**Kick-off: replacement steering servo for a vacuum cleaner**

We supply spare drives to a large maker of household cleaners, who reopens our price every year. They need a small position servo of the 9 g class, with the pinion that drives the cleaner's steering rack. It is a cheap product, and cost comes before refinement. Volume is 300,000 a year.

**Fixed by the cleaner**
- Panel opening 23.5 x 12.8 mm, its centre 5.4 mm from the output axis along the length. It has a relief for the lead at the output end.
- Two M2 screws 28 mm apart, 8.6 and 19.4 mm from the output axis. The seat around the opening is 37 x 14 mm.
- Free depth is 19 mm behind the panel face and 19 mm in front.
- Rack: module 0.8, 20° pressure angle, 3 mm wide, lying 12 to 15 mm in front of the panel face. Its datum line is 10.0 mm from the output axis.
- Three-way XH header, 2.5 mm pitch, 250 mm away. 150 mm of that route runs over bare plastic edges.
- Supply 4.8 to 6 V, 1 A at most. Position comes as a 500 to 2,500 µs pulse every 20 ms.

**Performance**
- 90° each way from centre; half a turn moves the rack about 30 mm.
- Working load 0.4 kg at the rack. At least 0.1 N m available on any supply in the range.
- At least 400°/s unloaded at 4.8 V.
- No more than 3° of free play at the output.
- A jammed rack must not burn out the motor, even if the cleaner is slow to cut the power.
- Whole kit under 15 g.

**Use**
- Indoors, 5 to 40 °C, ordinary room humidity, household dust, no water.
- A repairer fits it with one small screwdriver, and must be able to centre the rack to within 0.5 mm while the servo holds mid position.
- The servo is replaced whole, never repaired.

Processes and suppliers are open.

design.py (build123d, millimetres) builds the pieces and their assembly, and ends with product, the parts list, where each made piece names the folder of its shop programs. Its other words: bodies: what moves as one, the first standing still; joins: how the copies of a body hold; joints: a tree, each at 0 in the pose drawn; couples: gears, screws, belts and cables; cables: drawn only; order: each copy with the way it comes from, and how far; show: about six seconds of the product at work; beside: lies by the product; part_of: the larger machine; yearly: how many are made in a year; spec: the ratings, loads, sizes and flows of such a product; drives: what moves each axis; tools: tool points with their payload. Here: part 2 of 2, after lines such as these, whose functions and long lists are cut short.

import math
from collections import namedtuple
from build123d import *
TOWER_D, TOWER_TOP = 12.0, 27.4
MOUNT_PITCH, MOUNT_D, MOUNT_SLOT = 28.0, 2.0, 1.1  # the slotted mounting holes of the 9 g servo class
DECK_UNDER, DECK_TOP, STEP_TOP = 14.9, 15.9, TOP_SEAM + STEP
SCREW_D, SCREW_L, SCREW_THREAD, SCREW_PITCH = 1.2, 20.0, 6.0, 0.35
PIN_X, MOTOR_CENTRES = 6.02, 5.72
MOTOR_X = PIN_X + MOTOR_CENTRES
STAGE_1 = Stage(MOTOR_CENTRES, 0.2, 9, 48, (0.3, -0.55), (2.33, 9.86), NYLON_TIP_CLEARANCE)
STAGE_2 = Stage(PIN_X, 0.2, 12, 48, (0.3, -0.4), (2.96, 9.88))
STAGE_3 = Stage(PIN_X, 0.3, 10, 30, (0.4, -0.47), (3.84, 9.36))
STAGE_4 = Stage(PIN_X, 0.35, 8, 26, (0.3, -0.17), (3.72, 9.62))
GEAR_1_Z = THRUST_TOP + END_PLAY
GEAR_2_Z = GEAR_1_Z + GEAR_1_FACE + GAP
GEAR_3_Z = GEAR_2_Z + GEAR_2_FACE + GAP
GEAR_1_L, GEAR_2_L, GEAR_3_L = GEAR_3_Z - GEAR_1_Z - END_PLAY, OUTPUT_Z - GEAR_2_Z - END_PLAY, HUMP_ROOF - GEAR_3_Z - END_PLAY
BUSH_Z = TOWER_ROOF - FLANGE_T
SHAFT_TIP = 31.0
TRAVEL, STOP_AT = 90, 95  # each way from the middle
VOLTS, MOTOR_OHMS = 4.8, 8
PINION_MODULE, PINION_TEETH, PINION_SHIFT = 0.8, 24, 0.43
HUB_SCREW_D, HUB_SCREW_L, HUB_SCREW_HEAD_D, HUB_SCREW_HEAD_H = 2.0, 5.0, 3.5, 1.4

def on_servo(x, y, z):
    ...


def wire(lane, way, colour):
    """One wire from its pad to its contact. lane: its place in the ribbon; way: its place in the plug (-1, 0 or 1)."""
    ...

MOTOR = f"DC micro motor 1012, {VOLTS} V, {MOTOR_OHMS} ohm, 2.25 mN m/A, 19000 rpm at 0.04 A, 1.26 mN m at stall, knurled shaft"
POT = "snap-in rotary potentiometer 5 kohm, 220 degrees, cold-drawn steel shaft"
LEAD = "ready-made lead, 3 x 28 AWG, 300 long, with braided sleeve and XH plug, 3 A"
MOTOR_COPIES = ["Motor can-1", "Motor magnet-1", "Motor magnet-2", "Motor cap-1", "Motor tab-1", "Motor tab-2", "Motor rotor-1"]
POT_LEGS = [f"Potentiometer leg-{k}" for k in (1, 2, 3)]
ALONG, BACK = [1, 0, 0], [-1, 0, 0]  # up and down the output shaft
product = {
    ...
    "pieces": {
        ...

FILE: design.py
        "Middle case": {"folder": "middle_case", "material": "ABS", "finish": "black plastic"},
        "Bottom cover": {"folder": "bottom_cover", "material": "ABS", "finish": "black plastic"},
        "Bush": {"folder": "bush", "material": "acetal (POM)", "finish": "black plastic"},
        "Motor pad": {"folder": "motor_pad", "material": "foam", "finish": "black foam"},
        "Label": {"folder": "label", "material": "PET", "finish": "black plastic"},
        "Motor pinion": {"folder": "motor_pinion", "material": "PA6", "finish": "white plastic"},
        "First gear": {"folder": "first_gear", "material": "PA6", "finish": "white plastic"},
        "Second gear": {"folder": "second_gear", "material": "acetal (POM)", "finish": "white plastic"},
        "Third gear": {"folder": "third_gear", "material": "PA6-GF30", "finish": "white plastic"},
        "Output gear": {"folder": "output_gear", "material": "PA6-GF30", "finish": "black plastic"},
        "Pinion": {"folder": "pinion", "material": "acetal (POM)", "finish": "white plastic"},
        "Control board": {"folder": "control_board", "material": "FR4", "finish": "green plastic"},
        "Motor can": {"bought": MOTOR, "material": "steel", "finish": "zinc steel", "grams": 1.2},
        "Motor magnet": {"bought": MOTOR, "material": "ferrite", "finish": "dark grey plastic", "grams": 0.3},
        "Motor cap": {"bought": MOTOR, "material": "PA6", "finish": "black plastic", "grams": 0.15},
        "Motor tab": {"bought": MOTOR, "material": "brass", "finish": "brass", "grams": 0.005},
        "Motor rotor": {"bought": MOTOR, "material": "steel", "finish": "copper", "grams": 1.2},
        "Potentiometer body": {"bought": POT, "material": "PA6", "finish": "#7fcf5a plastic", "grams": 0.3},
        "Potentiometer shaft": {"bought": POT, "material": "steel", "finish": "zinc steel", "grams": 0.25},
        "Potentiometer leg": {"bought": POT, "material": "brass", "finish": "zinc steel", "grams": 0.02},
        "Gear pin": {"bought": "dowel pin 1x12, hardened to 58 HRC and ground", "material": "bearing steel 100Cr6", "finish": "steel", "grams": 0.07},
        "Case screw": {"bought": "thread-forming screw for plastics 1.2x20, pan head, cross recess", "material": "steel", "finish": "zinc steel", "grams": 0.18,
                       "threads": [{"male": True, "d": SCREW_D, "pitch": -SCREW_PITCH, "from": [0, 0, SCREW_THREAD - SCREW_L], "to": [0, 0, -SCREW_L]}]},
        "Pinion screw": {"bought": "thread-forming screw for plastics 2x5, pan head, cross recess", "material": "steel", "finish": "blackened steel", "grams": 0.2,
                         "threads": [{"male": True, "d": HUB_SCREW_D, "pitch": -0.6, "from": [0, 0, 0], "to": [0, 0, -HUB_SCREW_L]}]},
        "Washer": {"bought": "ISO7089 M2"},
        "Plug housing": {"bought": LEAD, "material": "PA6", "finish": "white plastic", "grams": 0.2},
        "Plug contact": {"bought": LEAD, "material": "phosphor bronze", "finish": "zinc steel", "grams": 0.05},
        "Sleeve": {"bought": LEAD, "material": "fabric", "finish": "black fabric", "grams": 2.6},  # the grams include the three wires
    },
    "bodies": {
        "case": ["Middle case-1"],
        "output": ["Output gear-1", "Potentiometer shaft-1"],
        "third gear": ["Third gear-1"],
        "second gear": ["Second gear-1"],
        "first gear": ["First gear-1"],
        "rotor": ["Motor rotor-1", "Motor pinion-1"],
    },
    "joins": [
        ["Gear pin-1", "Middle case-1", "press"],  # its other end sits in the top cover's socket
        ["Potentiometer body-1", "Middle case-1", "snap"],
        ["Motor pinion-1", "Motor rotor-1", "press"],
        ["Output gear-1", "Potentiometer shaft-1", "press"],  # only the crush rib is tight: the flat carries the torque, bush and second gear trap the wheel
        *[[copy, "Control board-1", "solder"] for copy in ["Motor tab-1", "Motor tab-2", *POT_LEGS]],
        ["Bush-1", "Top cover-1", "press"],
        ["Motor pad-1", "Bottom cover-1", "glue"],
        ["Label-1", "Middle case-1", "glue"],
    ],
    "joints": [
        {"name": "output", "type": "hinge", "on": "case", "moves": "output", "at": on_servo(0, 0, (BUSH_Z + TOWER_TOP) / 2), "axis": ALONG, "range": [-TRAVEL, TRAVEL]},
        {"name": "third gear", "type": "hinge", "on": "case", "moves": "third gear", "at": on_servo(PIN_X, 0, GEAR_3_Z + GEAR_3_L / 2), "axis": ALONG},
        {"name": "second gear", "type": "hinge", "on": "case", "moves": "second gear", "at": on_servo(0, 0, GEAR_2_Z + GEAR_2_L / 2), "axis": ALONG},  # it runs on the potentiometer's shaft, which turns with the output
        {"name": "first gear", "type": "hinge", "on": "case", "moves": "first gear", "at": on_servo(PIN_X, 0, GEAR_1_Z + GEAR_1_L / 2), "axis": ALONG},
        {"name": "rotor", "type": "hinge", "on": "case", "moves": "rotor", "at": on_servo(MOTOR_X, 0, DECK_UNDER), "axis": ALONG},
    ],
    "couples": [
        {"follows": "third gear", "drive": "output", "ratio": -STAGE_4.wheel / STAGE_4.pinion, "between": ["Third gear-1", "Output gear-1"]},
        {"follows": "second gear", "drive": "third gear", "ratio": -STAGE_3.wheel / STAGE_3.pinion, "between": ["Second gear-1", "Third gear-1"]},
        {"follows": "first gear", "drive": "second gear", "ratio": -STAGE_2.wheel / STAGE_2.pinion, "between": ["First gear-1", "Second gear-1"]},
        {"follows": "rotor", "drive": "first gear", "ratio": -STAGE_1.wheel / STAGE_1.pinion, "between": ["Motor pinion-1", "First gear-1"]},
    ],
    # The controller holds the motor to 0.43 A on any supply of 4.8 to 6 V: (0.43 - 0.04) A x 2.25 mN m/A x 208 x 90% a stage = 0.12 N m,
    # and 0.13 with the reading's tolerance. The working load is a third of that. At 0.13 N m the roots of the glass-filled teeth bear
    # 55 MPa at most (of 110), the acetal ones 40 (of 65), the nylon ones 34 (of 45), and the potentiometer's shaft 260 (of 440).
    # The stops lie beyond what any pulse can command
    "drives": [{"joint": "output", "by": ["Motor can-1", "Motor rotor-1"], "rated": 0.04, "peak": 0.12, "speed": 495, "brake": False}],
    "tools": [{"on": "Output gear-1", "at": on_servo(PINION_MODULE * PINION_TEETH / 2, 0, SHAFT_TIP), "payload_kg": 0.4}],
    # Rails: 4.8 to 6 V from the cleaner over the red and brown wires, 0.1 A running, 0.43 A at stall in pulses of 0.7 A at most
    # (plug 3 A, 28 AWG wire 1.4 A); 0.6 V less, 5 mA, behind a diode for the controller and the potentiometer.
    # Motor: a bridge of four transistors (1.5 A) over a shunt, by its two tabs in the board. After two seconds over 0.25 A
    # the controller holds it to that, 0.5 W in the winding. Potentiometer: the controller's converter, by its three legs in the board.
    # Pulse: the orange wire, through a resistor to the controller. There is no holding brake and no stop button: the cleaner cuts the supply.
    "cables": [wire(1, -1, "#5a3a2e plastic"), wire(0, 1, "#c0281e plastic"), wire(-1, 0, "#e08a1e plastic")],
    "order": [
        {"put": ["Middle case-1"]},
        {"group": "motor", "steps": [{"put": MOTOR_COPIES}, {"put": ["Motor pinion-1"], "from": ALONG, "travel": 5}]},
        # Motor and potentiometer go into the board in the open, and are soldered in a jig that holds their centres
        {"group": "core", "steps": [{"put": ["Control board-1"]}, {"put": ["@motor"], "from": ALONG, "travel": 5},
                                    {"put": ["Potentiometer body-1", "Potentiometer shaft-1", *POT_LEGS], "from": ALONG, "travel": 5}]},
        # The anvil pushes the potentiometer home through the board's hole, and stays under its shaft until the output gear is on
        {"put": ["@core"], "from": BACK, "travel": 25},
        {"put": ["Gear pin-1"], "from": ALONG, "travel": 12},
        {"put": ["First gear-1"], "from": ALONG, "travel": 10},
        {"put": ["Second gear-1"], "from": ALONG, "travel": 10},
        {"put": ["Third gear-1"], "from": ALONG, "travel": 8},
        {"put": ["Output gear-1"], "from": ALONG, "travel": 6},
        {"group": "top", "steps": [{"put": ["Top cover-1"]}, {"put": ["Bush-1"], "from": BACK, "travel": 12}]},
        {"put": ["@top"], "from": ALONG, "travel": 16},
        {"group": "bottom", "steps": [{"put": ["Bottom cover-1"]}, {"put": ["Motor pad-1"], "from": ALONG, "travel": 3}]},
        {"put": ["@bottom"], "from": BACK, "travel": 4},
        {"put": [f"Case screw-{k}" for k in (1, 2, 3, 4)], "from": BACK, "travel": 22},
        {"put": ["Label-1"], "from": [0, 0, 1], "travel": 3},
        {"put": ["Sleeve-1", "Plug housing-1", "Plug contact-1", "Plug contact-2", "Plug contact-3"], "from": [0, 0, 1], "travel": 15},  # the lead is soldered on with the board and only coiled here
        {"put": ["Pinion-1", "Pinion screw-1", "Washer-1"], "from": [0, 0, 1], "travel": 10},
    ],
    "show": [
        {"move": {"output": TRAVEL}, "seconds": 1.5},
        {"move": {"output": -TRAVEL}, "seconds": 2.5},
        {"move": {"output": TRAVEL / 2}, "seconds": 1.5},
        {"move": {"output": 0}, "seconds": 0.7},
    ],
    "part_of": "vacuum cleaner",
    "beside": ["Pinion-1", "Pinion screw-1", "Washer-1"],
    # The mass is an estimate: 9 g of servo, with the long lead, sleeve, plug and pinion
    "spec": {"grams": 12.5, "volts": VOLTS, "loads": [{"joint": "output", "newton_metres": 0.13}], "mates": [["Top cover-1", f"holes {MOUNT_PITCH:g}"]]},
}
